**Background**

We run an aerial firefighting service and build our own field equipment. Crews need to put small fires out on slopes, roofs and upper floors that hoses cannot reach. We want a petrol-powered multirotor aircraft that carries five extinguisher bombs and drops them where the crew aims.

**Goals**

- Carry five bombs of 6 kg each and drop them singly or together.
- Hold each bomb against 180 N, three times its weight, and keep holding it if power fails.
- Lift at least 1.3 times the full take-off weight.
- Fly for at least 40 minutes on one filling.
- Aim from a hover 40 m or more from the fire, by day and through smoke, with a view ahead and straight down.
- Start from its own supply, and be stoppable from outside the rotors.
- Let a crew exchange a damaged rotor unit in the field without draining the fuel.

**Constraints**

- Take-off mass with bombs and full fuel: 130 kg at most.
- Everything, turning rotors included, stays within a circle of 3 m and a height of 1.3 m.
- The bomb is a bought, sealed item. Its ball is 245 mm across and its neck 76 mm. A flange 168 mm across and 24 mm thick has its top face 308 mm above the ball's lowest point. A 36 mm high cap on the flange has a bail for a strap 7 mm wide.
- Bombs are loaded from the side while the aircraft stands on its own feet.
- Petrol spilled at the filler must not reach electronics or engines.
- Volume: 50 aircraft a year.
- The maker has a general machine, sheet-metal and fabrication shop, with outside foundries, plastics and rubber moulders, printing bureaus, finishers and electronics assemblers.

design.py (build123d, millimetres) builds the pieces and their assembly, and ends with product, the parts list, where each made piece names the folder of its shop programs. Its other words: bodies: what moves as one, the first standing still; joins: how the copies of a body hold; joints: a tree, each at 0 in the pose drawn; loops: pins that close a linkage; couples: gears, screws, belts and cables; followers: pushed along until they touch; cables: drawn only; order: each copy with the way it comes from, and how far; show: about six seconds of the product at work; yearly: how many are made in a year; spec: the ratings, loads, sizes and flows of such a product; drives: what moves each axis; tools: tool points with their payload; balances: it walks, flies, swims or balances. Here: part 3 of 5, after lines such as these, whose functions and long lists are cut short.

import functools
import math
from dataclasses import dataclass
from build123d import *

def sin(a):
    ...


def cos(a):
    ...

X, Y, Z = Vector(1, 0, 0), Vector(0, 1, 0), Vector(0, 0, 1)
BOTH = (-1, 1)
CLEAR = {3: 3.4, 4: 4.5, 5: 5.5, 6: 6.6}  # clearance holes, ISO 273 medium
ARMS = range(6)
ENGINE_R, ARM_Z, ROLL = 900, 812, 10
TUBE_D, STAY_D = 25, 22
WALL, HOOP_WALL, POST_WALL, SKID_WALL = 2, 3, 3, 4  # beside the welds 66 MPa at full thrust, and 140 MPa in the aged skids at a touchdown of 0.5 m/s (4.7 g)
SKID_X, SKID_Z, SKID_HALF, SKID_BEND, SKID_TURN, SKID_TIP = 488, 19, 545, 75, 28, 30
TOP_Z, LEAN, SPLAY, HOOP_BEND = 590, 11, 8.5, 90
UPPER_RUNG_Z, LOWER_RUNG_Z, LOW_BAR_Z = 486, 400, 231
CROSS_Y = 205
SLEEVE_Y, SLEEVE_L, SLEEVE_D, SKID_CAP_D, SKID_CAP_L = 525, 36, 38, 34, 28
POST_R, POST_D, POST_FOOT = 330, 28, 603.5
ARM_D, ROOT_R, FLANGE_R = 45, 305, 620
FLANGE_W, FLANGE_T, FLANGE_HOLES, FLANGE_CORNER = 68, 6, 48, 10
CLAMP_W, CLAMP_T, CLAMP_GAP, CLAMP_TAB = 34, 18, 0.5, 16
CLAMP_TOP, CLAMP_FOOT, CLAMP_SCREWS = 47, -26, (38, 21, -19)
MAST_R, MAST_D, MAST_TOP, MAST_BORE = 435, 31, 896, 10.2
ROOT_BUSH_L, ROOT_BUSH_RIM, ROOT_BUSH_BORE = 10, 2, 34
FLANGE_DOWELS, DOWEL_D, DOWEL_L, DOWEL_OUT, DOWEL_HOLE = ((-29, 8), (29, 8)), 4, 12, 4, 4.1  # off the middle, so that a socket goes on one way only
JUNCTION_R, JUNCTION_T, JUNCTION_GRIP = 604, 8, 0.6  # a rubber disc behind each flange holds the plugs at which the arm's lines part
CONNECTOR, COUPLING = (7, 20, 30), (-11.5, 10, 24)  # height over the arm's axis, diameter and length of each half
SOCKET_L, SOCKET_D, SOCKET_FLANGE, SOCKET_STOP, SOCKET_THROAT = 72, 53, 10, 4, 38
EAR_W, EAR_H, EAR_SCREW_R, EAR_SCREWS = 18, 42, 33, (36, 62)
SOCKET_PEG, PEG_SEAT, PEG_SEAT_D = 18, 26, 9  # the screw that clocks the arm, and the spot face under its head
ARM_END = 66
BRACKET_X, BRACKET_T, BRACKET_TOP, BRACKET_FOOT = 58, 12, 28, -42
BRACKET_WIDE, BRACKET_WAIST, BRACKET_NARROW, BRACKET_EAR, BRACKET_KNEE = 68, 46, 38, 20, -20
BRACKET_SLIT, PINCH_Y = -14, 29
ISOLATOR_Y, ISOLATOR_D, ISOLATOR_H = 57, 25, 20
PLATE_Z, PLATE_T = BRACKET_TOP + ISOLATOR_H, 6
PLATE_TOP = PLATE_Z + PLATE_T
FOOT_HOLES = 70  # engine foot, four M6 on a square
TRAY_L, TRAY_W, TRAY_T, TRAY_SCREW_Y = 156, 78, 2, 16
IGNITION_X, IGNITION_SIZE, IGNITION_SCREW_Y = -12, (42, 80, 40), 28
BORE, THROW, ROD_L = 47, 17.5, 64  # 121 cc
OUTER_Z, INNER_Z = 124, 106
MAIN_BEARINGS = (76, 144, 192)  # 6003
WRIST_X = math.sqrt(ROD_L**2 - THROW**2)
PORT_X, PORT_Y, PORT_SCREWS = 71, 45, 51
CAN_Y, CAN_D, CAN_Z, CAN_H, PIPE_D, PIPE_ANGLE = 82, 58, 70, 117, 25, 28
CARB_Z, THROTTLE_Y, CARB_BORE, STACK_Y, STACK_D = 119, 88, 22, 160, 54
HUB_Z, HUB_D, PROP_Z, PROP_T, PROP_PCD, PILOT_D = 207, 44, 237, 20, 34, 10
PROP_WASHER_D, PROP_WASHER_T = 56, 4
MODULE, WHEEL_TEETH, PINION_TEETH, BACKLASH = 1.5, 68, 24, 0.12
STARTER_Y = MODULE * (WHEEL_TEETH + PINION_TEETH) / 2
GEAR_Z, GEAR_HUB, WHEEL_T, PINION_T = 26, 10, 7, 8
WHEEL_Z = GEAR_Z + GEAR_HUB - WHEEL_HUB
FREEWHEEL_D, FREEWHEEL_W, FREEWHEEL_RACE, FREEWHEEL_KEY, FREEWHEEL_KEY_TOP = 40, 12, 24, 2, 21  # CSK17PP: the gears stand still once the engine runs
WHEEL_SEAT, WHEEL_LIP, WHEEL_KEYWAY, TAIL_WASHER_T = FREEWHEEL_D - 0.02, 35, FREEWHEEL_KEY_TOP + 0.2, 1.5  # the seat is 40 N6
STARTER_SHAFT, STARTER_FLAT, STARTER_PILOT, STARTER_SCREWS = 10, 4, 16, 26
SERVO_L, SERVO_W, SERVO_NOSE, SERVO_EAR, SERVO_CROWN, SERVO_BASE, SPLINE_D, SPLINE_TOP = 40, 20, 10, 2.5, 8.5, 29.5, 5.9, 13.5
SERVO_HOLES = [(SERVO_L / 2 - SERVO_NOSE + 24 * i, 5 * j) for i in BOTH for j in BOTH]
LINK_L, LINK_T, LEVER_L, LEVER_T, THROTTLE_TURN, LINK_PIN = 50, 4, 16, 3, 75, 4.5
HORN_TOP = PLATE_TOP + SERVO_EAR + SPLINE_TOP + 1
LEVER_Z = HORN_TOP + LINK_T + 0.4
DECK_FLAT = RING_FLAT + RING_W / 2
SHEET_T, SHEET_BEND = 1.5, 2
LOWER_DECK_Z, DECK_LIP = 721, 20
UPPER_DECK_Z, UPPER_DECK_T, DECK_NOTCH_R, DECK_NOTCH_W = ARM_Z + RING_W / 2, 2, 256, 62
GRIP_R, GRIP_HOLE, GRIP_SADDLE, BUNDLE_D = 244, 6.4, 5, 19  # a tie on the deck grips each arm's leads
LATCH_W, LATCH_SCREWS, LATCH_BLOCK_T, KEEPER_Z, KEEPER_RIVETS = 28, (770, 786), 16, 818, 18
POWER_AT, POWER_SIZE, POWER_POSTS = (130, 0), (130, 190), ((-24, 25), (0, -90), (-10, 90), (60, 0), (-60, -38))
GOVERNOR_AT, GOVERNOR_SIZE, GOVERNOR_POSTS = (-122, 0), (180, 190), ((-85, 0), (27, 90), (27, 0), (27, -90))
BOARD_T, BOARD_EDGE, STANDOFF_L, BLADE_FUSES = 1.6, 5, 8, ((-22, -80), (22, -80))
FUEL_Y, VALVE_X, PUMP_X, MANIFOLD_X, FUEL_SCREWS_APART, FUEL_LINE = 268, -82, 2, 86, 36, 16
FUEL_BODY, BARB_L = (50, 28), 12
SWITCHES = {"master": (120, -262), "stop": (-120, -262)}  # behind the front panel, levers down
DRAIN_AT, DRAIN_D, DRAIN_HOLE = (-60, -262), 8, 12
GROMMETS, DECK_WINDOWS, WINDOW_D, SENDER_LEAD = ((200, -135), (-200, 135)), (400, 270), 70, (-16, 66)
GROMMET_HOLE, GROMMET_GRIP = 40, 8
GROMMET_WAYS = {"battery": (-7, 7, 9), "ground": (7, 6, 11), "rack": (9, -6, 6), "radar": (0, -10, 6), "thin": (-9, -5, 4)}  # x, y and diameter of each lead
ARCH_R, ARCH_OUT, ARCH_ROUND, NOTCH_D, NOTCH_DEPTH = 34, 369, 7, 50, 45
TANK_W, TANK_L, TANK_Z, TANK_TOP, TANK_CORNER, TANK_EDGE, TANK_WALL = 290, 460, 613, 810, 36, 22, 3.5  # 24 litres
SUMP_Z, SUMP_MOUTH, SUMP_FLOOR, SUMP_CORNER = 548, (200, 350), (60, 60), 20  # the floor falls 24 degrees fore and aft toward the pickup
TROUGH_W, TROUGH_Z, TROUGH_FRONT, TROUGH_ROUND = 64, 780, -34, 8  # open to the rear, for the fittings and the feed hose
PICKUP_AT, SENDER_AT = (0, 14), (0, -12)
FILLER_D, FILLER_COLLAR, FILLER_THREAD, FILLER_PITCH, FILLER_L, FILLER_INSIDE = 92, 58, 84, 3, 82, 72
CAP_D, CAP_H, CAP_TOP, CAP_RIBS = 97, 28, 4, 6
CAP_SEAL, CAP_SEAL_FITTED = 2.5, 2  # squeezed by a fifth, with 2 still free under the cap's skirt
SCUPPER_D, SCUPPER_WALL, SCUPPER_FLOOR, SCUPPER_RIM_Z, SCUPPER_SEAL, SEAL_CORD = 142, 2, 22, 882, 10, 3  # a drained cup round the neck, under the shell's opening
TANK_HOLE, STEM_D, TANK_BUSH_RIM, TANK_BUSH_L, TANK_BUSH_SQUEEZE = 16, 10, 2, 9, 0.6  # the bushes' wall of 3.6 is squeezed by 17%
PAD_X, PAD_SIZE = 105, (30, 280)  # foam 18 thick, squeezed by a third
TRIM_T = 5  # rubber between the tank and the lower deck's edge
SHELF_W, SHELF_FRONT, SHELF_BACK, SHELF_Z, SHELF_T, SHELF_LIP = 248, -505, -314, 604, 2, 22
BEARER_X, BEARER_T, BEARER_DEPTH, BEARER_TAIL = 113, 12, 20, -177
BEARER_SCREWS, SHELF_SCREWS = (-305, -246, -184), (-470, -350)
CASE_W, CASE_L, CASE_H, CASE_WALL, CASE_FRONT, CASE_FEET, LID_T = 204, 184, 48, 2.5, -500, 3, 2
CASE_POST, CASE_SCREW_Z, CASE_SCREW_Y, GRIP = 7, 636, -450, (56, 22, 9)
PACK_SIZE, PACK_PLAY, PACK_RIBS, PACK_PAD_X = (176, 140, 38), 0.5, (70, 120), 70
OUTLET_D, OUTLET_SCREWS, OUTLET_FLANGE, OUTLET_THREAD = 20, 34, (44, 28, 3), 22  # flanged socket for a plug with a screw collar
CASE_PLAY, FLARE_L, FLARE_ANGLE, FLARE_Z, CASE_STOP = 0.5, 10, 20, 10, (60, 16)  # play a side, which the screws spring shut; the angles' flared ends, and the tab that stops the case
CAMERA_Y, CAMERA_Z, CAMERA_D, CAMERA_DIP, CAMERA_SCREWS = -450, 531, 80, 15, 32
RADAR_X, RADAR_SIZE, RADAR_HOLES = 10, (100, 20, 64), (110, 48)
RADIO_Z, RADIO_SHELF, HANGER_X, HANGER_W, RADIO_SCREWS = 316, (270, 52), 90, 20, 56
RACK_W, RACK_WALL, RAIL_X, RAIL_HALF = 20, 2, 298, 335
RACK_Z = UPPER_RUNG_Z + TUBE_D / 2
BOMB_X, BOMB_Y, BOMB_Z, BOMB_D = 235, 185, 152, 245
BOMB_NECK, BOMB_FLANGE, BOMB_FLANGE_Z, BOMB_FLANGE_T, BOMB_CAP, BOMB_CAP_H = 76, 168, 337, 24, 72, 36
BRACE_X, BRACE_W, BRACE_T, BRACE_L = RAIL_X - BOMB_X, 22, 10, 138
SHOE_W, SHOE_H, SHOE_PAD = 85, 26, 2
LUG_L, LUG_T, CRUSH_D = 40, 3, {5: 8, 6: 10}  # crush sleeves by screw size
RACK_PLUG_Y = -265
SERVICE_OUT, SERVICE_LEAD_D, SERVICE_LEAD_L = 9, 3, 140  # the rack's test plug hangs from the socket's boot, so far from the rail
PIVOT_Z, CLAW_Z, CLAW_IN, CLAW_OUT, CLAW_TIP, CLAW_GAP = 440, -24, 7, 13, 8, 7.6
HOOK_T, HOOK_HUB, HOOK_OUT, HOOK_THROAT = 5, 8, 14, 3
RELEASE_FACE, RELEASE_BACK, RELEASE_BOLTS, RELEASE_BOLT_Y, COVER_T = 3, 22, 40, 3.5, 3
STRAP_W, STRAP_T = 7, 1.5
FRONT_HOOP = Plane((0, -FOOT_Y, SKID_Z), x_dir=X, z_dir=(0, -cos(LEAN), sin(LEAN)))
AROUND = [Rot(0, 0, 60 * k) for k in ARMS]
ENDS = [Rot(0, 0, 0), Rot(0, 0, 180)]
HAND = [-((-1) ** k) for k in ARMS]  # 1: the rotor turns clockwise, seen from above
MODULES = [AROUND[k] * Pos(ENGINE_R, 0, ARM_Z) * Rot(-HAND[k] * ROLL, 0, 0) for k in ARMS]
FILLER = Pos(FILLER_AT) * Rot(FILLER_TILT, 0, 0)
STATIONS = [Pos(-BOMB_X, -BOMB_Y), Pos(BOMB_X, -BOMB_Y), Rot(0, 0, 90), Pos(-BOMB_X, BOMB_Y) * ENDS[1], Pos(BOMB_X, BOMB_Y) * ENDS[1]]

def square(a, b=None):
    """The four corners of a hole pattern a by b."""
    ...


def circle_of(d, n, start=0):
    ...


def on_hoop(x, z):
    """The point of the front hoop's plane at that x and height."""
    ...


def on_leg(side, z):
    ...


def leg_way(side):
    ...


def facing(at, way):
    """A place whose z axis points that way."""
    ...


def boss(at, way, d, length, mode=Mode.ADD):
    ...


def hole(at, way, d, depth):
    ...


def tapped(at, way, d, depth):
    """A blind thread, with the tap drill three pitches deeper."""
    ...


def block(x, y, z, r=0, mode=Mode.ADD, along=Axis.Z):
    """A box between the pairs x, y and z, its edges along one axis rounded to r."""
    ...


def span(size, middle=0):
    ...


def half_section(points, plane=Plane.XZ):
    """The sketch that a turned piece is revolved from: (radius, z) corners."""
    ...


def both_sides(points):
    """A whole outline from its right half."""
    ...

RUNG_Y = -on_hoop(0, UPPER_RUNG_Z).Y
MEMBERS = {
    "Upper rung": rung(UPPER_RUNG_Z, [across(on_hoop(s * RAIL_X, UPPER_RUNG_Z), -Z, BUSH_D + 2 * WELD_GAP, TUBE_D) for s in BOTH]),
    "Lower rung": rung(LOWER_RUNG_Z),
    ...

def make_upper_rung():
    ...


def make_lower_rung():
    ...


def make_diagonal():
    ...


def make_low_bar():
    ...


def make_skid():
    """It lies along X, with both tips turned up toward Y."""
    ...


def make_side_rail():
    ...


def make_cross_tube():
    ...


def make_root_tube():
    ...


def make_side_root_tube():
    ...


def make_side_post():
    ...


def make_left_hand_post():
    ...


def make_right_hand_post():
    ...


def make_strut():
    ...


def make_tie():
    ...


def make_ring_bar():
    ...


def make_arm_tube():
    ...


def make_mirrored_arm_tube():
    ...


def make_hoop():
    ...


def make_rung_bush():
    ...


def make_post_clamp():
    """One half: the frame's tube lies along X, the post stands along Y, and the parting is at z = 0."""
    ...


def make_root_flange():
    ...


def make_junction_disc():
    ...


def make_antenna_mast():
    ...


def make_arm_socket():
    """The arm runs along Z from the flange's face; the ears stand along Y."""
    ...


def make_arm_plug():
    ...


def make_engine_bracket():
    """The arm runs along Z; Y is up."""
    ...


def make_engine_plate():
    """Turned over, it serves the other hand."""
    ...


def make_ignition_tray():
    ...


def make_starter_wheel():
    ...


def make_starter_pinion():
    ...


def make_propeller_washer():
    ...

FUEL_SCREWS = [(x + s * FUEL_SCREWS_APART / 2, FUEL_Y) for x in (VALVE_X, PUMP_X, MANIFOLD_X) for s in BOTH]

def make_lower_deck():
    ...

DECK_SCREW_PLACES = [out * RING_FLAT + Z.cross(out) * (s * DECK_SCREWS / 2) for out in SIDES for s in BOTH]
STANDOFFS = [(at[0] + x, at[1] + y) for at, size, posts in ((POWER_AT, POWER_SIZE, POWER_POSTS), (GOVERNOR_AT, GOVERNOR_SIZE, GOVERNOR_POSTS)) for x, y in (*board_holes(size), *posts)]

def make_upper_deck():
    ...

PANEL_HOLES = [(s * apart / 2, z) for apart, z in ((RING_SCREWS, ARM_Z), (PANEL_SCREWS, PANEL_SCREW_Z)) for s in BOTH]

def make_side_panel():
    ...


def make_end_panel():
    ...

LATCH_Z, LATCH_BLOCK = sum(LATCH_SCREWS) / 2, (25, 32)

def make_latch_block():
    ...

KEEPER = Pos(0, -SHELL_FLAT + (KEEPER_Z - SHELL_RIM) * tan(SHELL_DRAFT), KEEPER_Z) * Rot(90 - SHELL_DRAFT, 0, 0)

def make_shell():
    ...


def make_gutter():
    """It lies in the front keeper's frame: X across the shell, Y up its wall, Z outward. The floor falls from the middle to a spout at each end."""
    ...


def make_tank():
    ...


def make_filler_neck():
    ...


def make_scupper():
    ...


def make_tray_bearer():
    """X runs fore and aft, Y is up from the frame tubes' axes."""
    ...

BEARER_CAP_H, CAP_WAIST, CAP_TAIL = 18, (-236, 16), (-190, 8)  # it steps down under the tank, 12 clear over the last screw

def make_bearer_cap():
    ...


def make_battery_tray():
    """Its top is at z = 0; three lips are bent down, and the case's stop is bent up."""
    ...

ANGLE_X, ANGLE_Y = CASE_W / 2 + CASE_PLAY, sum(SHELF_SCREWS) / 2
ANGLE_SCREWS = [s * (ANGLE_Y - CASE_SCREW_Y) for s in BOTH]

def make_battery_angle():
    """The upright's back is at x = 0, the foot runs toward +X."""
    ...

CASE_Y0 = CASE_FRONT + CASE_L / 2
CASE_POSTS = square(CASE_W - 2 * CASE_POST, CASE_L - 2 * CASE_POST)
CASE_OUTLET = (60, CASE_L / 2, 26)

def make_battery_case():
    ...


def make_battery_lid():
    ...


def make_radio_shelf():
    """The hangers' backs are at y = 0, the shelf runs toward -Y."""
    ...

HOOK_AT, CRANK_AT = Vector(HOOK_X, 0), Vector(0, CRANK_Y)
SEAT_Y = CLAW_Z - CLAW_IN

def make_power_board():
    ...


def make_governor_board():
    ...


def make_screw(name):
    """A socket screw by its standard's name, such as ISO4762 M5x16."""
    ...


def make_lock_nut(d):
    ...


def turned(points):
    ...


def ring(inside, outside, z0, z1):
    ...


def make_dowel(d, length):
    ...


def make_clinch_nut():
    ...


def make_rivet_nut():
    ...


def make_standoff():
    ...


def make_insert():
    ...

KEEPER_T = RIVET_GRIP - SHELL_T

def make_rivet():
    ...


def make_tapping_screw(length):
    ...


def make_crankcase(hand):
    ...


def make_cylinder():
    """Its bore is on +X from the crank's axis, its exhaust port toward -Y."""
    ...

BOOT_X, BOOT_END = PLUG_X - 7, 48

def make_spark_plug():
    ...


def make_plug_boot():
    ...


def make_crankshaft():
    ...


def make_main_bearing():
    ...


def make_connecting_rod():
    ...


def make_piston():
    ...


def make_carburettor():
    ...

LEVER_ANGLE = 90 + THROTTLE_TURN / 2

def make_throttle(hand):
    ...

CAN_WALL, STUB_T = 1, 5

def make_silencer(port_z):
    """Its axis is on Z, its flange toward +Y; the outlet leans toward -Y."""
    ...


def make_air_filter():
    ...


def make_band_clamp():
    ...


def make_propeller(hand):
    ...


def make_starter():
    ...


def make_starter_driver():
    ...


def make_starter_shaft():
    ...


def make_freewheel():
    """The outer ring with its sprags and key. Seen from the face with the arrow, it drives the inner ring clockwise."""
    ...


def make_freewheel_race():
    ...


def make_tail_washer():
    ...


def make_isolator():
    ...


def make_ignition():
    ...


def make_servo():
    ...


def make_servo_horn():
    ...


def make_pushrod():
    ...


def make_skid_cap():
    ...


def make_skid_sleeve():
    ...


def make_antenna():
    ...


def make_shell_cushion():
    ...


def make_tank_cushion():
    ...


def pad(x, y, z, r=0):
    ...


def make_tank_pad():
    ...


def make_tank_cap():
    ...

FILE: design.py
def make_cap_seal():
    return ring(FILLER_INSIDE - 2, FILLER_THREAD, -CAP_SEAL, 0)


def make_scupper_seal():
    with BuildPart() as seal:
        Torus((FILLER_D + SEAL_CORD) / 2 - 0.5, SEAL_CORD / 2)
    return seal.part


def make_cap_vent():
    return turned([(1, 0), (3, 0), (3, CAP_TOP), (5.5, CAP_TOP), (5.5, CAP_TOP + 2.5), (3, CAP_TOP + 4), (1, CAP_TOP + 4)])


def make_tank_trim():
    with BuildPart() as trim:
        for grow, z, mode in ((TRIM_T + 3, (-2, SHEET_T + 2), Mode.ADD), (0, (-2, SHEET_T + 2), Mode.SUBTRACT)):
            block(span(TANK_W + 2 * grow), span(TANK_L + 2 * grow), z, TANK_CORNER + grow, mode)
        with BuildSketch():
            Rectangle(2 * TANK_W, 2 * TANK_L)
            RectangleRounded(TANK_W + 2 * TRIM_T, TANK_L + 2 * TRIM_T, TANK_CORNER + TRIM_T, mode=Mode.SUBTRACT)
        extrude(amount=SHEET_T, mode=Mode.SUBTRACT)
    return trim.part


def make_tank_bush():
    bore, seat, under = (STEM_D - TANK_BUSH_SQUEEZE) / 2, (TANK_HOLE + TANK_BUSH_SQUEEZE) / 2, -TANK_WALL - 0.2
    return turned([(bore, TANK_BUSH_RIM), (11, TANK_BUSH_RIM), (11, 0), (seat, 0), (seat, under), (seat + 0.7, under), (seat - 0.8, -TANK_BUSH_L), (bore, -TANK_BUSH_L)])


PICKUP_H, SENDER_H, STEM_FOOT = 28, 20, SUMP_Z + 8 - TROUGH_Z


def stem(d, top):
    """A tube that reaches the tank's floor, with a barb under its bush and a collar over it."""
    barb = -TANK_BUSH_L - 0.2
    return half_section([(0, STEM_FOOT), (4, STEM_FOOT), (4, barb - 6), (STEM_D / 2 + 0.4, barb), (STEM_D / 2, barb), (STEM_D / 2, TANK_BUSH_RIM), (11, TANK_BUSH_RIM), (11, TANK_BUSH_RIM + 4),
                         (d / 2, TANK_BUSH_RIM + 4), (d / 2, top), (0, top)])


def make_level_sender():
    with BuildPart() as sender:
        revolve(stem(20, SENDER_H), Axis.Z)
    return sender.part


def make_fuel_pickup():
    with BuildPart() as pickup:
        revolve(stem(14, PICKUP_H + 7), Axis.Z)
        boss((0, 0, PICKUP_H), Y, 8, 18)
        hole((0, 0, PICKUP_H + 2.5), -Z, 6, TROUGH_Z - SUMP_Z + PICKUP_H)
        hole((0, 0, PICKUP_H), Y, 5, 18)
    return pickup.part


FUEL_BODY_H, BARB_TIP, VALVE_INLET, COIL_X, COIL_TOP = 26, FUEL_BODY[0] / 2 + BARB_L, -17, 10, 54


def fuel_body(barbs):
    """A block with two threads in its foot, and a barb on each of these ends."""
    block(span(FUEL_BODY[0]), span(FUEL_BODY[1]), (0, FUEL_BODY_H), 3)
    for s in barbs:
        boss((0, 0, FUEL_LINE), X * s, 8, BARB_TIP)
    for s in BOTH:
        tapped((s * FUEL_SCREWS_APART / 2, 0, 0), Z, 4, 8)


def make_fuel_valve():
    with BuildPart() as valve:  # solenoid shut-off with a strainer
        fuel_body([1])
        boss((COIL_X, 0, FUEL_BODY_H), Z, 26, COIL_TOP - FUEL_BODY_H)
        boss((VALVE_INLET, 0, FUEL_BODY_H), Z, 8, BARB_L)
        hole((VALVE_INLET, 0, FUEL_LINE - 3), Z, 5.5, COIL_TOP)
        hole((VALVE_INLET, 0, FUEL_LINE), X, 5, 2 * BARB_TIP)
    return valve.part


def make_fuel_pump():
    with BuildPart() as pump:
        fuel_body(BOTH)
        block(span(FUEL_BODY[0] - 6), span(FUEL_BODY[1]), (FUEL_BODY_H, COIL_TOP), 5)
        hole((-BARB_TIP, 0, FUEL_LINE), X, 5, 2 * BARB_TIP)
    return pump.part


OUTLETS = [(14, -7), (14, 7), (0, 7), (-14, 7), (-14, -7), (0, -7)]  # by arm


def make_fuel_manifold():
    with BuildPart() as manifold:
        fuel_body([-1])
        for x, y in OUTLETS:
            boss((x, y, FUEL_BODY_H), Z, 5, BARB_L)
            hole((x, y, FUEL_LINE), Z, 3, COIL_TOP)
        hole((0, 0, FUEL_LINE), -X, 5, BARB_TIP)
        block(span(34), span(20), span(6, FUEL_LINE), mode=Mode.SUBTRACT)
    return manifold.part


CONTROLLER_SIZE, FOAM_T = (48, 94, 24), 5


def make_flight_controller():
    return pad(*CONTROLLER_SIZE, 5)


def make_controller_foam():
    return pad(CONTROLLER_SIZE[0] - 4, CONTROLLER_SIZE[1] - 8, FOAM_T)


SWITCH_THREAD, SWITCH_BUSH, SWITCH_DEPTH = 12, 9, 26


def make_toggle_switch():
    with BuildPart() as switch:
        block(span(16), span(29), (-SHEET_T - SWITCH_DEPTH, -SHEET_T), 1)
        boss((0, 0, -SHEET_T), Z, SWITCH_THREAD, SHEET_T + SWITCH_BUSH)
        boss((0, 0, SWITCH_BUSH), Z, 6, 8)
        boss((0, 0, SWITCH_BUSH + 8), Z, 10, 14)
    return switch.part


THIN_NUTS = {6: (10, 3), 12: (18, 6)}  # ISO 4035: across flats and height


def make_thin_nut(d):
    with BuildPart() as nut:
        with BuildSketch():
            RegularPolygon(THIN_NUTS[d][0] / 2, 6, major_radius=False)
            Circle(d / 2, mode=Mode.SUBTRACT)
        extrude(amount=THIN_NUTS[d][1])
    return nut.part


def make_small_grommet(sheet):
    r, rim, bore = DRAIN_HOLE / 2, DRAIN_HOLE / 2 + 1.2, DRAIN_D / 2
    return turned([(bore, -2), (r, -2), (rim, -0.5), (rim, 0), (r, 0), (r, sheet), (r + 3, sheet), (r + 3, sheet + 2), (bore, sheet + 2)])


def make_grommet():
    r, rim = GROMMET_HOLE / 2, GROMMET_HOLE / 2 + 3
    with BuildPart() as grommet:  # split; it grips each lead in a hole of its own
        revolve(half_section([(0, -2), (rim, -2), (rim, 0), (r, 0), (r, SHEET_T), (rim, SHEET_T), (rim, SHEET_T + 2), (r - 2, GROMMET_GRIP), (0, GROMMET_GRIP)]), Axis.Z)
        for x, y, d in GROMMET_WAYS.values():
            hole((x, y, -2), Z, d, GROMMET_GRIP + 2)
    return grommet.part


def make_root_bush():
    seat = ARM_D / 2 - WALL + 0.4
    return turned([(ROOT_BUSH_BORE / 2, -ROOT_BUSH_RIM), (ARM_D / 2, -ROOT_BUSH_RIM), (ARM_D / 2, 0), (seat, 0), (seat, ROOT_BUSH_L - 2), (seat - 1, ROOT_BUSH_L), (ROOT_BUSH_BORE / 2, ROOT_BUSH_L)])


BUNDLE_Z = GRIP_SADDLE + BUNDLE_D / 2


def make_harness_tie():
    r, under = GRIP_HOLE / 2 - 0.1, -UPPER_DECK_T - 0.1
    with BuildPart() as tie:
        revolve(half_section([(0, 2), (7, 2), (7, 0), (r, 0), (r, under), (r + 0.5, under), (1.5, under - 4), (0, under - 4)]), Axis.Z)
        block(span(8), span(10), (0, GRIP_SADDLE + 1))
        boss((-2.4, 0, BUNDLE_Z), X, BUNDLE_D + 2.4, 4.8)
        hole((-7, 0, BUNDLE_Z), X, BUNDLE_D, 14)
        hole((0, 0, 0), -Z, 4.4, 4)
    return tie.part


HOOK_LIP = -6  # the keeper's lip, below its rivets


def make_latch_keeper():
    with BuildPart() as keeper:
        block(span(LATCH_W), (HOOK_LIP - 6, 4), (0, KEEPER_T), 2)
        block(span(14), (HOOK_LIP - 3, HOOK_LIP - 1), (0, 8))
        block(span(10), (HOOK_LIP + 1, 0), (0, KEEPER_T), mode=Mode.SUBTRACT)
        for s in BOTH:
            hole((s * KEEPER_RIVETS / 2, 0, 0), Z, 3.1, KEEPER_T)
    return keeper.part


def make_latch():
    """Y is up from the middle of its screws."""
    # base, lever and loop as one piece, shut over centre
    bar = KEEPER_Z + HOOK_LIP + 0.8 - LATCH_Z
    with BuildPart() as latch:
        block(span(LATCH_W - 4), span(32), (0, 1.5))
        for s in BOTH:
            block(span(3, s * (LATCH_W / 2 - 2)), (-16, 22), (1.5, 10))
            boss((s * (LATCH_W / 2 - 2), 0, 5.5), Y, 3, bar + 1.5)
        block(span(LATCH_W - 4), (15, 22), (8, 10))
        block(span(LATCH_W - 1), (-20, -14), (8, 10), 2)
        boss((2 - LATCH_W / 2, bar, 5.5), X, 2.98, LATCH_W - 4)
        for z in LATCH_SCREWS:
            hole((0, z - LATCH_Z, 0), Z, CLEAR[4], 1.5)
    return latch.part


def make_battery_pack():
    return pad(*PACK_SIZE, 4)


def make_pack_pad():
    return pad(20, PACK_RIBS[1], CASE_H - CASE_WALL - PACK_SIZE[2])  # foam 12 thick, squeezed by 37%


OUTLET_DEPTH, OUTLET_NOSE, OUTLET_PLUG = 12, 13, 44


def make_battery_socket():
    with BuildPart() as socket:
        block(span(OUTLET_FLANGE[0]), span(OUTLET_FLANGE[1]), (0, OUTLET_FLANGE[2]), 5)
        boss((0, 0, 0), -Z, OUTLET_D, OUTLET_DEPTH)
        boss((0, 0, 0), Z, OUTLET_THREAD, OUTLET_NOSE)
        for s in BOTH:
            hole((s * OUTLET_SCREWS / 2, 0, 0), Z, 3.2, OUTLET_FLANGE[2])
    return socket.part


def make_battery_plug():
    r, mouth = OUTLET_THREAD / 2, OUTLET_FLANGE[2] + 2  # with its collar screwed home
    return turned([(0, OUTLET_NOSE), (r, OUTLET_NOSE), (r, mouth), (r + 2.5, mouth), (r + 2.5, 22), (10, 22), (10, 36), (7, OUTLET_PLUG), (0, OUTLET_PLUG)])


CAMERA_NECK, CHEEK = 48, 30


def make_camera_base():
    top = SHELF_Z - SHELF_T - CAMERA_Z
    with BuildPart() as base:
        boss((0, 0, CAMERA_NECK), Z, 62, top - CAMERA_NECK)
        hole((0, 0, CAMERA_NECK), Z, 20, 10)
        for x, y in square(CAMERA_SCREWS):
            tapped((x, y, top), -Z, 3, 8)
    return base.part


def make_camera_yoke():
    with BuildPart() as yoke:
        Sphere(CAMERA_D / 2)
        revolve(half_section([(0, 0), (CAMERA_D / 2 - 0.5, 0), (36, 22), (32, CAMERA_NECK - 0.2), (9.95, CAMERA_NECK - 0.2), (9.95, CAMERA_NECK + 9.9), (0, CAMERA_NECK + 9.9)]), Axis.Z)
        hole((-CHEEK - 0.2, 0, 0), X, CAMERA_D + 2, 2 * CHEEK + 0.4)
        hole((-CHEEK - 5, 0, 0), X, 12, 2 * CHEEK + 10)
    return yoke.part


LENS_FACE, LENSES = 27, ((12, 20), (-15, 23))  # height and diameter of the daylight and the thermal lens


def make_camera_ball():
    with BuildPart() as ball:
        Sphere(CAMERA_D / 2, rotation=(0, 90, 0))
        block(span(2 * CHEEK), (-LENS_FACE, CAMERA_D), span(2 * CAMERA_D), mode=Mode.INTERSECT)
        boss((-CHEEK - 4.9, 0, 0), X, 11.94, 2 * CHEEK + 9.8)
        for z, d in LENSES:
            hole((0, -LENS_FACE, z), Y, d, 5)
    return ball.part


def make_lens(d):
    return turned([(0, 0), (d / 2, 0), (d / 2, 3), (d / 4, 4.2), (0, 4.5)])


RADAR_EAR = 6


def make_radar():
    w, deep, h = RADAR_SIZE
    with BuildPart() as radar:
        block(span(w), (-deep, 0), span(h), 5, along=Axis.Y)
        chamfer(radar.faces().sort_by(Axis.Y)[0].edges(), 1.5)
        block(span(RADAR_HOLES[0] + 12), (-RADAR_EAR, 0), span(h - 2), 4, along=Axis.Y)
        boss((w / 2, -12, -4), X, 11, 12)
        for x, z in square(*RADAR_HOLES):
            hole((x, 0, z), -Y, CLEAR[3], RADAR_EAR)
    return radar.part


RADIO_SIZE = (76, 40, 22)


def make_radio():
    with BuildPart() as radio:
        add(pad(*RADIO_SIZE, 3))
        for s in BOTH:
            tapped((s * RADIO_SCREWS / 2, 0, 0), Z, 3, 8)
    return radio.part


SOCKET_OUT, PLUG_OUT = 62, 88


def make_rack_socket():
    with BuildPart() as socket:
        revolve(half_section([(0, -6), (5, -6), (6.7, -RACK_WALL), (6, -RACK_WALL), (6, 0), (8, 0), (12, 24), (12, 48), (10, SOCKET_OUT), (0, SOCKET_OUT)]), Axis.Z)
        hole((0, 0, SERVICE_OUT), -Y, SERVICE_LEAD_D - 0.3, 12)  # the boot grips the test lead
    return socket.part


def make_rack_plug():
    return turned([(0, SOCKET_OUT), (9, SOCKET_OUT), (9, SOCKET_OUT + 6), (12, SOCKET_OUT + 6), (12, PLUG_OUT - 6), (7, PLUG_OUT), (0, PLUG_OUT)])


HARNESS_D, GROUND_PLUG_L, TIE_GAP, RADAR_LEAD_D, RADAR_TIE_X = 11, 44, 0.3, 6, 118
HARNESS_OFF = (TUBE_D + HARNESS_D) / 2 + TIE_GAP


def make_ground_plug():
    r = HARNESS_D / 2
    return turned([(0, 12), (r, 12), (r, -12), (r + 0.2, -14), (r + 0.2, 12 - GROUND_PLUG_L), (0, 12 - GROUND_PLUG_L)])


def make_dust_cap():
    return turned([(0, 0), (7, 0), (7, 9), (5.5, 9), (5.5, 2), (0, 2)])


def make_cable_tie(tube=TUBE_D, lead=HARNESS_D):
    off = (tube + lead) / 2 + TIE_GAP
    with BuildPart() as tie:
        for grow, mode in ((1.2, Mode.ADD), (0, Mode.SUBTRACT)):
            big, small = tube / 2 + grow, lead / 2 + grow
            a = math.degrees(math.acos((big - small) / off))
            with BuildSketch():
                Circle(big)
                with Locations((off, 0)):
                    Circle(small)
                Polygon(*[(x + r * cos(a), s * r * sin(a)) for x, r, s in ((0, big, -1), (off, small, -1), (off, small, 1), (0, big, 1))], align=None)
            extrude(amount=2.4, both=True, mode=mode)
        block((off + lead / 2 + 0.6, off + lead / 2 + 6), span(5), span(6))
    return tie.part


def make_service_plug():
    r = SERVICE_LEAD_D / 2
    return turned([(0, SERVICE_LEAD_L), (r, SERVICE_LEAD_L), (r, 0), (3, 0), (6, -5), (6, -21), (4, -21), (4, -30), (0, -30)])


def make_junction_half(d, length):
    """One half of a connector or a hose coupling, from its mating face along Z."""
    return turned([(0, 0), (d / 2, 0), (d / 2, length - 1), (d / 2 - 0.5, length), (0, length)])  # without its contacts or its valve


def make_crush_sleeve(screw):
    return ring(screw + 0.3, CRUSH_D[screw], 0, RACK_W - RACK_WALL)


def make_sway_pad():
    return turned([(0, 0), (9, 0), (9, 5), (5, 5), (5, 7), (3, 7), (3, 25), (0, 25)])


def make_shoe_pad():
    return pad(SHOE_W, BRACE_T, SHOE_PAD)

def make_bomb():
    with BuildPart() as bomb:
        with Locations((0, 0, BOMB_Z)):
            Sphere(BOMB_D / 2)
        boss((0, 0, BOMB_Z), Z, BOMB_NECK, BOMB_FLANGE_Z - BOMB_Z)
        fillet(bomb.edges().filter_by(GeomType.CIRCLE).filter_by(lambda e: abs(e.radius - BOMB_NECK / 2) < 0.1).sort_by(Axis.Z)[0], 4)
        boss((0, 0, BOMB_FLANGE_Z), -Z, BOMB_FLANGE, BOMB_FLANGE_T)
        fillet(bomb.edges().filter_by(GeomType.CIRCLE).filter_by(lambda e: abs(e.radius - BOMB_FLANGE / 2) < 0.1), 2.5)
    return bomb.part


BAIL_Z, BAIL_D = BOMB_FLANGE_Z + BOMB_CAP_H - 4, 5


def make_bomb_cap():
    top = BOMB_FLANGE_Z + BOMB_CAP_H
    with BuildPart() as cap:
        boss((0, 0, BOMB_FLANGE_Z), Z, BOMB_CAP, BOMB_CAP_H)
        fillet(cap.edges().sort_by(Axis.Z)[-1], 5)
        boss((0, 0, BOMB_FLANGE_Z + 4), Z, BOMB_CAP + 3, 3)
        block(span(STRAP_W + 2), span(18), (top - 12, top), mode=Mode.SUBTRACT)
        boss((-STRAP_W, 0, BAIL_Z), X, BAIL_D, 2 * STRAP_W)  # the tie's bail
    return cap.part


def make_bomb_tie():
    seat = PIVOT_Z + SEAT_Y
    with BuildPart() as tie:
        for grow, mode in ((STRAP_T, Mode.ADD), (0, Mode.SUBTRACT)):
            with BuildSketch(Plane.YZ) as loop:
                with Locations((0, BAIL_Z)):
                    Circle(BAIL_D / 2 + grow)
                Polygon(*both_sides([(BAIL_D / 2 + grow, BAIL_Z), (HOOK_T / 2 + 0.8 + grow, seat + grow)]), align=None)
                fillet(loop.vertices().group_by(Axis.Y)[-1], 0.5 + grow)
            extrude(amount=STRAP_W / 2, both=True, mode=mode)
        block(span(STRAP_W + 2), (-HOOK_T / 2 - 6, -HOOK_T / 2 - 1), (seat - 19, seat - 9))  # its head
    return tie.part


# Places
def on_arms(places, arms=ARMS):
    """Copies in each engine module; places gives their spots for a module of that hand."""
    return [MODULES[k] * place for k in arms for place in places(HAND[k])]


def around(places, turns=AROUND):
    return [turn * place for turn in turns for place in places]


def up(x, y, z):
    return Pos(x, y, z)


def down(x, y, z):
    return Pos(x, y, z) * Rot(180, 0, 0)


def on_edge(x, y, z):
    """A plate's place: its Z along x, its Y upward."""
    return Plane((x, y, z), x_dir=Y, z_dir=X).location


def flipped(hand):
    return Rot(90 - 90 * hand, 0, 0)


def turned_round(hand):
    return Rot(0, 0, 90 - 90 * hand)


def members(name, turns):
    return around([MEMBERS[name].place], turns)


CW, CCW = [k for k in ARMS if HAND[k] > 0], [k for k in ARMS if HAND[k] < 0]
BANKS = ((1, OUTER_Z), (-1, INNER_Z))
ROD_ANGLE = math.degrees(math.asin(THROW / ROD_L))
LEVER_PIN = (LEVER_L * cos(LEVER_ANGLE), THROTTLE_Y + LEVER_L * sin(LEVER_ANGLE))
PINION_TURN = Rot(0, 0, 180 / PINION_TEETH)
BRACKETS = [on_edge(s * BRACKET_X, 0, 0) for s in BOTH]
SOCKETS = [AROUND[k] * on_edge(FLANGE_R, 0, ARM_Z) * turned_round(-HAND[k]) for k in ARMS]
JUNCTIONS = around([on_edge(FLANGE_R, 0, ARM_Z)])
ISOLATORS = on_arms(lambda h: [up(x, y, BRACKET_TOP) for x, y in square(2 * BRACKET_X, 2 * ISOLATOR_Y)])
CLAMP_TURNS = (0, 30, -30, 0, 30, -30)
CLAMPS = [AROUND[k] * Pos(POST_R, 0, TOP_Z) * Rot(0, 0, CLAMP_TURNS[k]) * on_edge(0, 0, 0) for k in ARMS]
FLATS = [turn * Pos(0, -DECK_FLAT, 0) * Rot(90, 0, 0) for turn in AROUND]  # a panel's place: X across, Y up, Z outward
END_FLATS, SIDE_FLATS = FLATS[::3], [FLATS[k] for k in (1, 2, 4, 5)]
DECK_TOP, LOWER_DECK_TOP = UPPER_DECK_Z + UPPER_DECK_T, LOWER_DECK_Z + SHEET_T
VALVE, PUMP, MANIFOLD = (up(x, FUEL_Y, LOWER_DECK_TOP) for x in (VALVE_X, PUMP_X, MANIFOLD_X))
TANK_CAP = FILLER * up(0, 0, FILLER_L + CAP_SEAL_FITTED)
BOARD_Z = UPPER_DECK_Z + STANDOFF_L
CASE = Pos(0, CASE_Y0, SHELF_Z + CASE_FEET)
CASE_SCREWS = [facing((s * CASE_W / 2, ANGLE_Y + y, CASE_SCREW_Z), X * s) for s in BOTH for y in ANGLE_SCREWS]
BATTERY_SOCKET = CASE * Pos(CASE_OUTLET) * Rot(-90, 0, 0)
BEARERS = [on_edge(s * BEARER_X, 0, TOP_Z) for s in BOTH]
CAMERA = Pos(0, CAMERA_Y, CAMERA_Z)
BALL = CAMERA * Rot(CAMERA_DIP, 0, 0)
LOW_BAR = on_hoop(RADAR_X, LOW_BAR_Z)
RADAR = Pos(LOW_BAR - Y * (STAY_D / 2))
RADIO_SHELF_AT = Pos(0, -on_hoop(0, LOWER_RUNG_Z).Y - TUBE_D / 2, RADIO_Z)
RADIO = RADIO_SHELF_AT * Pos(0, -RADIO_SHELF[1] / 2, SHELF_T)
RELEASES = [station * Pos(0, 0, PIVOT_Z) * Rot(90, 0, 0) for station in STATIONS]
RELEASE_SERVO = Pos(CRANK_AT - Z * RELEASE_BACK) * Rot(0, 0, -90)
INNER_BRACES, OUTER_BRACES = square(2 * (BOMB_X - BRACE_X), 2 * BOMB_Y), square(2 * RAIL_X, 2 * BOMB_Y)
BRACES = [*(up(x, y, RACK_Z) for x, y in INNER_BRACES), *(up(x, y, RACK_Z - LUG_T) for x, y in OUTER_BRACES)]
SWAY_SHOES = around([up(0, 0, -BRACE_L - BRACE_T / 2)], BRACES)
RAIL_BOLTS = square(2 * RAIL_X, 2 * RUNG_Y)
BRACE_BOLTS = [*INNER_BRACES, *((0, s * BRACE_X) for s in BOTH), *OUTER_BRACES]
RACK_TOP = RACK_Z + RACK_W
RACK_PLUG = on_edge(RAIL_X + RACK_W / 2, RACK_PLUG_Y, RACK_Z + RACK_W / 2)
TIES_Z = (514, 430, 310, 112)
HARNESS_SIDE = (X * cos(25) + Y * sin(25) - leg_way(1) * leg_way(1).dot(X * cos(25) + Y * sin(25))).normalized()
TIES = [Plane(on_leg(1, z), x_dir=HARNESS_SIDE, z_dir=leg_way(1)).location for z in TIES_Z]
DUST_CAP = facing(on_leg(1, 72) + FRONT_HOOP.z_dir * (TUBE_D / 2 + 0.5), FRONT_HOOP.z_dir)
RADAR_TIE = Plane(on_hoop(RADAR_TIE_X, LOW_BAR_Z), x_dir=-Y, z_dir=X).location
SERVICE_PLUG = Pos(RACK_PLUG.position + Vector(SERVICE_OUT, 0, -SERVICE_LEAD_L))
SKID_ENDS = [(x, s) for x in (-SKID_X, SKID_X) for s in BOTH]


def skid_tip(x, s):
    heading = Vector(0, s * cos(SKID_TURN), sin(SKID_TURN))
    return facing(Vector(x, s * (SKID_HALF + SKID_BEND * sin(SKID_TURN)), SKID_Z + SKID_BEND * (1 - cos(SKID_TURN))) + heading * SKID_TIP, heading)


def throttle_servo(h):
    return Pos(LINK_L, h * THROTTLE_Y, PLATE_TOP + SERVO_EAR) * Rot(0, 0, 180)


def silencer(h, s):
    return Pos(s * PORT_X, -s * h * CAN_Y, 0) * turned_round(s * h)


def intake(h):
    return Plane((0, h * STACK_Y, CARB_Z), x_dir=X, z_dir=Y * h).location


# Screws without a lock nut go in with medium threadlocker, those of the silencers with a high-temperature one
SCREWS = {
    "Clamp screw": "ISO4762 M5x45", "Flange screw": "ISO4762 M6x25", "Socket screw": "ISO4762 M5x18", "Socket set screw": "ISO7380 M4x6",
    "Pinch screw": "ISO4762 M5x40", "Bracket set screw": "ISO7380 M5x10", "Inner bracket screw": "ISO7380 M5x8", "Isolator screw": "ISO4762 M6x12", "Engine screw": "ISO7380 M6x16",
    "Silencer screw": "ISO4762 M5x14", "Propeller screw": "ISO4762 M5x35", "Starter screw": "ISO7380 M4x12", "Tail screw": "ISO7380 M6x12",
    "Pinion set screw": "ISO4026 M5x6", "Throttle servo screw": "ISO7380 M3x8", "Horn screw": "ISO7380 M3x6", "Lever screw": "ISO7380 M3x6",
    "Ignition tray screw": "ISO7380 M4x10", "Ignition screw": "ISO7380 M4x8", "Panel screw": "ISO7380 M4x12", "Lip screw": "ISO7380 M4x6", "Deck screw": "ISO7380 M4x12",
    "Block screw": "ISO7380 M4x8", "Latch screw": "ISO7380 M4x8", "Board screw": "ISO7380 M3x6", "Fuel screw": "ISO7380 M4x8",
    "Bearer screw": "ISO7380 M5x30", "Rear bearer screw": "ISO7380 M5x20", "Tray screw": "ISO4762 M4x12", "Case screw": "ISO4762 M5x10", "Camera screw": "ISO7380 M3x8",
    "Radar screw": "ISO4762 M3x12", "Radio screw": "ISO7380 M3x8", "Rail screw": "ISO4762 M5x55", "Brace screw": "ISO7380 M6x35", "Shoe screw": "ISO7380 M4x20",
    "Release screw": "ISO4762 M5x30", "Cover screw": "ISO7380 M3x8", "Release servo screw": "ISO7380 M3x8", "Spline screw": "ISO7380 M3x10",
}


def copies_of(part, places):
    return [place * part for place in places]


def screws(name, places):
    return copies_of(make_screw(SCREWS[name]), places)


if __name__ == "__main__":
    assembly = Compound(children=[
        *copies_of(make_hoop(), around([FRONT_HOOP.location], ENDS)),  # Hoop
        *copies_of(make_upper_rung(), members("Upper rung", ENDS)),  # Upper rung
        *copies_of(make_rung_bush(), [up(x, y, RACK_Z) for x, y in RAIL_BOLTS]),  # Rung bush
        *copies_of(make_lower_rung(), members("Lower rung", ENDS)),  # Lower rung
        *copies_of(make_diagonal(), members("Diagonal", around([Location(), FRONT_HOOP.location * Rot(0, 180, 0) * FRONT_HOOP.location.inverse()], ENDS))),  # Diagonal
        *copies_of(make_low_bar(), members("Low bar", ENDS)),  # Low bar
        *copies_of(make_skid(), [on_edge(x, 0, SKID_Z) for x in (SKID_X, -SKID_X)]),  # Skid
        *copies_of(make_side_rail(), members("Side rail", ENDS)),  # Side rail
        *copies_of(make_cross_tube(), members("Cross tube", ENDS)),  # Cross tube
        *copies_of(make_radio_shelf(), [RADIO_SHELF_AT]),  # Radio shelf
        *copies_of(make_skid_sleeve(), [facing((x, s * SLEEVE_Y, SKID_Z), Y * s) for x, s in SKID_ENDS]),  # Skid sleeve
        *copies_of(make_skid_cap(), [skid_tip(x, s) for x, s in SKID_ENDS]),  # Skid cap
        *copies_of(make_side_root_tube(), members("Side root tube", ENDS)),  # Side root tube
        *copies_of(make_root_tube(), members("Root tube", [AROUND[k] for k in (1, 2, 4, 5)])),  # Root tube
        *copies_of(make_side_post(), members("Side post", AROUND[0::3])),  # Side post
        *copies_of(make_left_hand_post(), members("Left-hand post", AROUND[1::3])),  # Left-hand post
        *copies_of(make_right_hand_post(), members("Right-hand post", AROUND[2::3])),  # Right-hand post
        *copies_of(make_strut(), members("Strut", AROUND)),  # Strut
        *copies_of(make_tie(), members("Tie", AROUND)),  # Tie
        *copies_of(make_ring_bar(), members("Ring bar", AROUND)),  # Ring bar
        *copies_of(make_rivet_nut(), [*around([up(x, z, 0) for x, z in PANEL_HOLES[:2]], FLATS), *(up(p.X, p.Y, UPPER_DECK_Z) for p in DECK_SCREW_PLACES)]),  # Rivet nut
        *copies_of(make_root_bush(), around([on_edge(ROOT_R, 0, ARM_Z)])),  # Root bush
        *copies_of(make_root_flange(), around([up(0, 0, -FLANGE_T)], SOCKETS)),  # Root flange
        *copies_of(make_junction_disc(), around([on_edge(JUNCTION_R, 0, ARM_Z)])),  # Junction disc
        *copies_of(make_junction_half(*CONNECTOR[1:]), around([down(0, CONNECTOR[0], 0)], JUNCTIONS)),  # Root connector
        *copies_of(make_junction_half(*CONNECTOR[1:]), around([up(0, CONNECTOR[0], 0)], JUNCTIONS)),  # Arm connector
        *copies_of(make_junction_half(*COUPLING[1:]), around([down(0, COUPLING[0], 0)], JUNCTIONS)),  # Root coupling
        *copies_of(make_junction_half(*COUPLING[1:]), around([up(0, COUPLING[0], 0)], JUNCTIONS)),  # Arm coupling
        *copies_of(make_antenna_mast(), around([up(MAST_R, 0, ARM_Z)], ENDS)),  # Antenna mast
        *copies_of(make_antenna(), around([up(MAST_R, 0, MAST_TOP)], ENDS)),  # Antenna
        *copies_of(make_post_clamp(), around([Location(), Rot(0, 180, 0)], CLAMPS)),  # Post clamp
        *screws("Clamp screw", around([up(0, y, CLAMP_T) for y in CLAMP_SCREWS], CLAMPS)),  # Clamp screw
        *copies_of(make_lock_nut(5), around([down(0, y, -CLAMP_T) for y in CLAMP_SCREWS], CLAMPS)),  # Clamp nut
        *copies_of(make_arm_socket(), SOCKETS),  # Arm socket
        *copies_of(make_dowel(DOWEL_D, DOWEL_L), around([up(x, y, -DOWEL_OUT) for x, y in FLANGE_DOWELS], SOCKETS)),  # Flange dowel
        *screws("Flange screw", around([up(x, y, SOCKET_FLANGE) for x, y in square(FLANGE_HOLES)], SOCKETS)),  # Flange screw
        *copies_of(make_lock_nut(6), around([down(x, y, -FLANGE_T) for x, y in square(FLANGE_HOLES)], SOCKETS)),  # Flange nut
        *screws("Socket screw", around([facing((EAR_W / 2, s * EAR_SCREW_R, z), X) for z in EAR_SCREWS for s in BOTH], SOCKETS)),  # Socket screw
        *screws("Socket set screw", around([facing((PEG_SEAT, 0, SOCKET_PEG), X)], SOCKETS)),  # Socket set screw
        *copies_of(make_arm_tube(), members("Arm tube", [MODULES[k] for k in CW])),  # Arm tube
        *copies_of(make_mirrored_arm_tube(), members("Mirrored arm tube", [MODULES[k] for k in CCW])),  # Mirrored arm tube
        *copies_of(make_arm_plug(), around([on_edge(ARM_END, 0, 0)], MODULES)),  # Arm plug
        *copies_of(make_engine_bracket(), around(BRACKETS, MODULES)),  # Engine bracket
        *screws("Pinch screw", on_arms(lambda h: [down(s * BRACKET_X, PINCH_Y, BRACKET_FOOT) for s in BOTH])),  # Pinch screw
        *screws("Bracket set screw", around([up(BRACKET_X, 0, BRACKET_TOP)], MODULES)),  # Bracket set screw
        *screws("Inner bracket screw", around([up(-BRACKET_X, 0, BRACKET_TOP)], MODULES)),  # Inner bracket screw
        *copies_of(make_isolator(), ISOLATORS),  # Isolator
        *copies_of(make_lock_nut(6), around([down(0, 0, BRACKET_EAR - BRACKET_TOP)], ISOLATORS)),  # Isolator nut
        *screws("Isolator screw", around([up(0, 0, ISOLATOR_H + PLATE_T)], ISOLATORS)),  # Isolator screw
        *copies_of(make_engine_plate(), on_arms(lambda h: [up(0, 0, PLATE_Z + PLATE_T / 2) * flipped(h)])),  # Engine plate
        *screws("Engine screw", on_arms(lambda h: [down(x, y, PLATE_Z) for x, y in square(FOOT_HOLES)])),  # Engine screw
        *copies_of(make_crankcase(1), [MODULES[k] for k in CW]),  # Crankcase CW
        *copies_of(make_crankcase(-1), [MODULES[k] for k in CCW]),  # Crankcase CCW
        *copies_of(make_cylinder(), on_arms(lambda h: [up(0, 0, z) * flipped(h) * turned_round(s) for s, z in BANKS])),  # Cylinder
        *copies_of(make_spark_plug(), on_arms(lambda h: [up(0, 0, z) * turned_round(s) for s, z in BANKS])),  # Spark plug
        *copies_of(make_plug_boot(), on_arms(lambda h: [up(s * BOOT_X, 0, z) for s, z in BANKS])),  # Plug boot
        *copies_of(make_main_bearing(), on_arms(lambda h: [up(0, 0, z) for z in MAIN_BEARINGS])),  # Main bearing
        *copies_of(make_crankshaft(), MODULES),  # Crankshaft
        *copies_of(make_connecting_rod(), on_arms(lambda h: [turned_round(s) * up(0, THROW, z) * Rot(0, 0, -ROD_ANGLE) for s, z in BANKS])),  # Connecting rod
        *copies_of(make_piston(), on_arms(lambda h: [turned_round(s) * up(WRIST_X, 0, z) for s, z in BANKS])),  # Piston
        *copies_of(make_carburettor(), on_arms(lambda h: [turned_round(h)])),  # Carburettor
        *copies_of(make_throttle(1), on_arms(lambda h: [up(0, THROTTLE_Y, 0)], CW)),  # Throttle CW
        *copies_of(make_throttle(-1), on_arms(lambda h: [up(0, -THROTTLE_Y, 0)], CCW)),  # Throttle CCW
        *copies_of(make_air_filter(), on_arms(lambda h: [intake(h)])),  # Air filter
        *copies_of(make_band_clamp(), on_arms(lambda h: [intake(h)])),  # Band clamp
        *copies_of(make_silencer(OUTER_Z), on_arms(lambda h: [silencer(h, 1)])),  # Outer silencer
        *copies_of(make_silencer(INNER_Z), on_arms(lambda h: [silencer(h, -1)])),  # Inner silencer
        *screws("Silencer screw", on_arms(lambda h: [facing((s * PORT_X, -s * h * (PORT_Y + STUB_T), z + t * PORT_SCREWS / 2), Y * -s * h) for s, z in BANKS for t in BOTH])),  # Silencer screw
        *copies_of(make_propeller(1), on_arms(lambda h: [up(0, 0, PROP_Z)], CW)),  # Propeller CW
        *copies_of(make_propeller(-1), on_arms(lambda h: [up(0, 0, PROP_Z)], CCW)),  # Propeller CCW
        *copies_of(make_propeller_washer(), on_arms(lambda h: [up(0, 0, PROP_Z + PROP_T)])),  # Propeller washer
        *screws("Propeller screw", on_arms(lambda h: [up(x, y, PROP_Z + PROP_T + PROP_WASHER_T) for x, y in circle_of(PROP_PCD, 6)])),  # Propeller screw
        *copies_of(make_starter(), on_arms(lambda h: [up(0, -h * STARTER_Y, PLATE_TOP)])),  # Starter
        *copies_of(make_starter_driver(), on_arms(lambda h: [up(0, -h * STARTER_Y, PLATE_TOP)])),  # Starter driver
        *copies_of(make_starter_shaft(), on_arms(lambda h: [up(0, -h * STARTER_Y, 0) * PINION_TURN])),  # Starter shaft
        *screws("Starter screw", on_arms(lambda h: [down(s * STARTER_SCREWS / 2, -h * STARTER_Y, PLATE_Z) for s in BOTH])),  # Starter screw
        *copies_of(make_starter_pinion(), on_arms(lambda h: [up(0, -h * STARTER_Y, GEAR_Z) * PINION_TURN])),  # Starter pinion
        *screws("Pinion set screw", on_arms(lambda h: [up(0, -h * STARTER_Y, GEAR_Z) * PINION_TURN * facing((-STARTER_FLAT - 6, 0, GEAR_HUB / 2), -X)])),  # Pinion set screw
        *copies_of(make_starter_wheel(), on_arms(lambda h: [up(0, 0, WHEEL_Z)])),  # Starter wheel
        *copies_of(make_freewheel(), on_arms(lambda h: [up(0, 0, WHEEL_Z + FREEWHEEL_W / 2) * flipped(h)])),  # Freewheel
        *copies_of(make_freewheel_race(), on_arms(lambda h: [up(0, 0, WHEEL_Z + FREEWHEEL_W / 2) * flipped(h)])),  # Freewheel race
        *copies_of(make_tail_washer(), on_arms(lambda h: [down(0, 0, WHEEL_Z)])),  # Tail washer
        *screws("Tail screw", on_arms(lambda h: [down(0, 0, WHEEL_Z - TAIL_WASHER_T)])),  # Tail screw
        *copies_of(make_servo(), on_arms(lambda h: [throttle_servo(h)])),  # Throttle servo
        *copies_of(make_servo_horn(), on_arms(lambda h: [throttle_servo(h) * Rot(0, 0, h * LEVER_ANGLE - 180)])),  # Servo horn
        *screws("Throttle servo screw", on_arms(lambda h: [throttle_servo(h) * up(x, y, 0) for x, y in SERVO_HOLES])),  # Throttle servo screw
        *copies_of(make_pushrod(), on_arms(lambda h: [up(LEVER_PIN[0], h * LEVER_PIN[1], HORN_TOP + LINK_T / 2 + 0.2)])),  # Pushrod
        *screws("Horn screw", on_arms(lambda h: [up(LINK_L + LEVER_PIN[0], h * LEVER_PIN[1], LEVER_Z)])),  # Horn screw
        *screws("Lever screw", on_arms(lambda h: [down(LEVER_PIN[0], h * LEVER_PIN[1], HORN_TOP)])),  # Lever screw
        *copies_of(make_ignition_tray(), on_arms(lambda h: [up(0, 0, BRACKET_FOOT - TRAY_T)])),  # Ignition tray
        *screws("Ignition tray screw", on_arms(lambda h: [down(x, y, BRACKET_FOOT - TRAY_T) for x, y in square(2 * BRACKET_X, 2 * TRAY_SCREW_Y)])),  # Ignition tray screw
        *copies_of(make_ignition(), on_arms(lambda h: [up(IGNITION_X, 0, BRACKET_FOOT - TRAY_T)])),  # Ignition
        *screws("Ignition screw", on_arms(lambda h: [up(IGNITION_X, s * IGNITION_SCREW_Y, BRACKET_FOOT) for s in BOTH])),  # Ignition screw
        *copies_of(make_lower_deck(), [up(0, 0, LOWER_DECK_Z)]),  # Lower deck
        *copies_of(make_clinch_nut(), around([down(x, z, -SHEET_T) for x, z in PANEL_HOLES[2:]], FLATS)),  # Clinch nut
        *copies_of(make_grommet(), [up(x, y, LOWER_DECK_Z) for x, y in GROMMETS]),  # Grommet
        *copies_of(make_tank_trim(), [up(0, 0, LOWER_DECK_Z)]),  # Tank trim
        *copies_of(make_small_grommet(SHEET_T), [up(*DRAIN_AT, LOWER_DECK_Z)]),  # Drain grommet
        *copies_of(make_toggle_switch(), [down(*SWITCHES["stop"], LOWER_DECK_Z)]),  # Stop switch
        *copies_of(make_toggle_switch(), [down(*SWITCHES["master"], LOWER_DECK_Z)]),  # Master switch
        *copies_of(make_thin_nut(SWITCH_THREAD), [down(*at, LOWER_DECK_Z) for at in SWITCHES.values()]),  # Switch nut
        *copies_of(make_end_panel(), around([up(0, LOWER_DECK_Z, 0)], END_FLATS)),  # End panel
        *copies_of(make_side_panel(), around([up(0, LOWER_DECK_Z, 0)], SIDE_FLATS)),  # Side panel
        *screws("Panel screw", around([up(x, z, SHEET_T) for x, z in PANEL_HOLES[:2]], FLATS)),  # Panel screw
        *screws("Lip screw", around([up(x, z, SHEET_T) for x, z in PANEL_HOLES[2:]], FLATS)),  # Lip screw
        *copies_of(make_latch_block(), around([up(0, LATCH_Z, SHEET_T)], END_FLATS)),  # Latch block
        *screws("Block screw", around([down(0, z, 0) for z in LATCH_SCREWS], END_FLATS)),  # Block screw
        *copies_of(make_latch(), around([up(0, LATCH_Z, SHEET_T + LATCH_BLOCK_T)], END_FLATS)),  # Latch
        *screws("Latch screw", around([up(0, z, SHEET_T + LATCH_BLOCK_T + 1.5) for z in LATCH_SCREWS], END_FLATS)),  # Latch screw
        *copies_of(make_tank_cushion(), [up(0, s * CROSS_Y, TOP_Z) for s in BOTH]),  # Tank cushion
        *copies_of(make_tank(), [Location()]),  # Tank
        *copies_of(make_filler_neck(), [FILLER]),  # Filler neck
        *copies_of(make_scupper(), [Location()]),  # Scupper
        *copies_of(make_scupper_seal(), [FILLER * up(0, 0, SCUPPER_SEAL)]),  # Scupper seal
        *copies_of(make_tank_cap(), [TANK_CAP]),  # Tank cap
        *copies_of(make_cap_seal(), [TANK_CAP]),  # Cap seal
        *copies_of(make_cap_vent(), [TANK_CAP]),  # Cap vent
        *copies_of(make_fuel_pickup(), [up(*PICKUP_AT, TROUGH_Z)]),  # Fuel pickup
        *copies_of(make_level_sender(), [up(*SENDER_AT, TROUGH_Z)]),  # Level sender
        *copies_of(make_tank_bush(), [up(*at, TROUGH_Z) for at in (PICKUP_AT, SENDER_AT)]),  # Tank bush
        *copies_of(make_tank_pad(), [up(s * PAD_X, 0, TANK_TOP) for s in BOTH]),  # Tank pad
        *copies_of(make_upper_deck(), [up(0, 0, UPPER_DECK_Z)]),  # Upper deck
        *copies_of(make_small_grommet(UPPER_DECK_T), [up(*SENDER_LEAD, UPPER_DECK_Z)]),  # Deck grommet
        *screws("Deck screw", [up(p.X, p.Y, DECK_TOP) for p in DECK_SCREW_PLACES]),  # Deck screw
        *copies_of(make_harness_tie(), around([up(GRIP_R, 0, DECK_TOP)])),  # Harness tie
        *copies_of(make_standoff(), [up(x, y, UPPER_DECK_Z) for x, y in STANDOFFS]),  # Standoff
        *copies_of(make_power_board(), [up(*POWER_AT, BOARD_Z)]),  # Power board
        *copies_of(make_governor_board(), [up(*GOVERNOR_AT, BOARD_Z)]),  # Governor board
        *screws("Board screw", [up(x, y, BOARD_Z + BOARD_T) for x, y in STANDOFFS]),  # Board screw
        *copies_of(make_controller_foam(), [up(0, 0, DECK_TOP)]),  # Controller foam
        *copies_of(make_flight_controller(), [up(0, 0, DECK_TOP + FOAM_T)]),  # Flight controller
        *copies_of(make_fuel_valve(), [VALVE]),  # Fuel valve
        *copies_of(make_fuel_pump(), [PUMP]),  # Fuel pump
        *copies_of(make_fuel_manifold(), [MANIFOLD]),  # Fuel manifold
        *screws("Fuel screw", [down(x, y, LOWER_DECK_Z) for x, y in FUEL_SCREWS]),  # Fuel screw
        *copies_of(make_shell_cushion(), around([up(ARCH_OUT + 1, 0, ARM_Z)])),  # Shell cushion
        *copies_of(make_gutter(), [KEEPER]),  # Gutter
        *copies_of(make_shell(), [Location()]),  # Shell
        *copies_of(make_latch_keeper(), around([KEEPER], ENDS)),  # Latch keeper
        *copies_of(make_rivet(), around([KEEPER * up(s * KEEPER_RIVETS / 2, 0, KEEPER_T) for s in BOTH], ENDS)),  # Keeper rivet
        *copies_of(make_tray_bearer(), BEARERS),  # Tray bearer
        *copies_of(make_bearer_cap(), BEARERS),  # Bearer cap
        *screws("Bearer screw", [up(s * BEARER_X, y, TOP_Z + BEARER_CAP_H) for s in BOTH for y in BEARER_SCREWS[:2]]),  # Bearer screw
        *screws("Rear bearer screw", [up(s * BEARER_X, BEARER_SCREWS[2], TOP_Z + CAP_TAIL[1]) for s in BOTH]),  # Rear bearer screw
        *copies_of(make_battery_tray(), [up(0, 0, SHELF_Z)]),  # Battery tray
        *copies_of(make_battery_angle(), [up(s * ANGLE_X, ANGLE_Y, SHELF_Z) * turned_round(s) for s in BOTH]),  # Battery angle
        *screws("Tray screw", [up(s * BEARER_X, y, SHELF_Z + SHELF_T) for s in BOTH for y in SHELF_SCREWS]),  # Tray screw
        *copies_of(make_battery_case(), [CASE]),  # Battery case
        *copies_of(make_insert(), CASE_SCREWS),  # Case insert
        *screws("Case screw", around([up(0, 0, CASE_PLAY + SHELF_T)], CASE_SCREWS)),  # Case screw
        *copies_of(make_battery_pack(), [CASE * up(0, 0, CASE_WALL)]),  # Battery pack
        *copies_of(make_battery_lid(), [CASE * up(0, 0, CASE_H)]),  # Battery lid
        *copies_of(make_tapping_screw(13), [CASE * up(x, y, CASE_H + LID_T) for x, y in CASE_POSTS]),  # Lid screw
        *copies_of(make_pack_pad(), [CASE * up(s * PACK_PAD_X, 0, CASE_WALL + PACK_SIZE[2]) for s in BOTH]),  # Pack pad
        *copies_of(make_battery_socket(), [BATTERY_SOCKET]),  # Battery socket
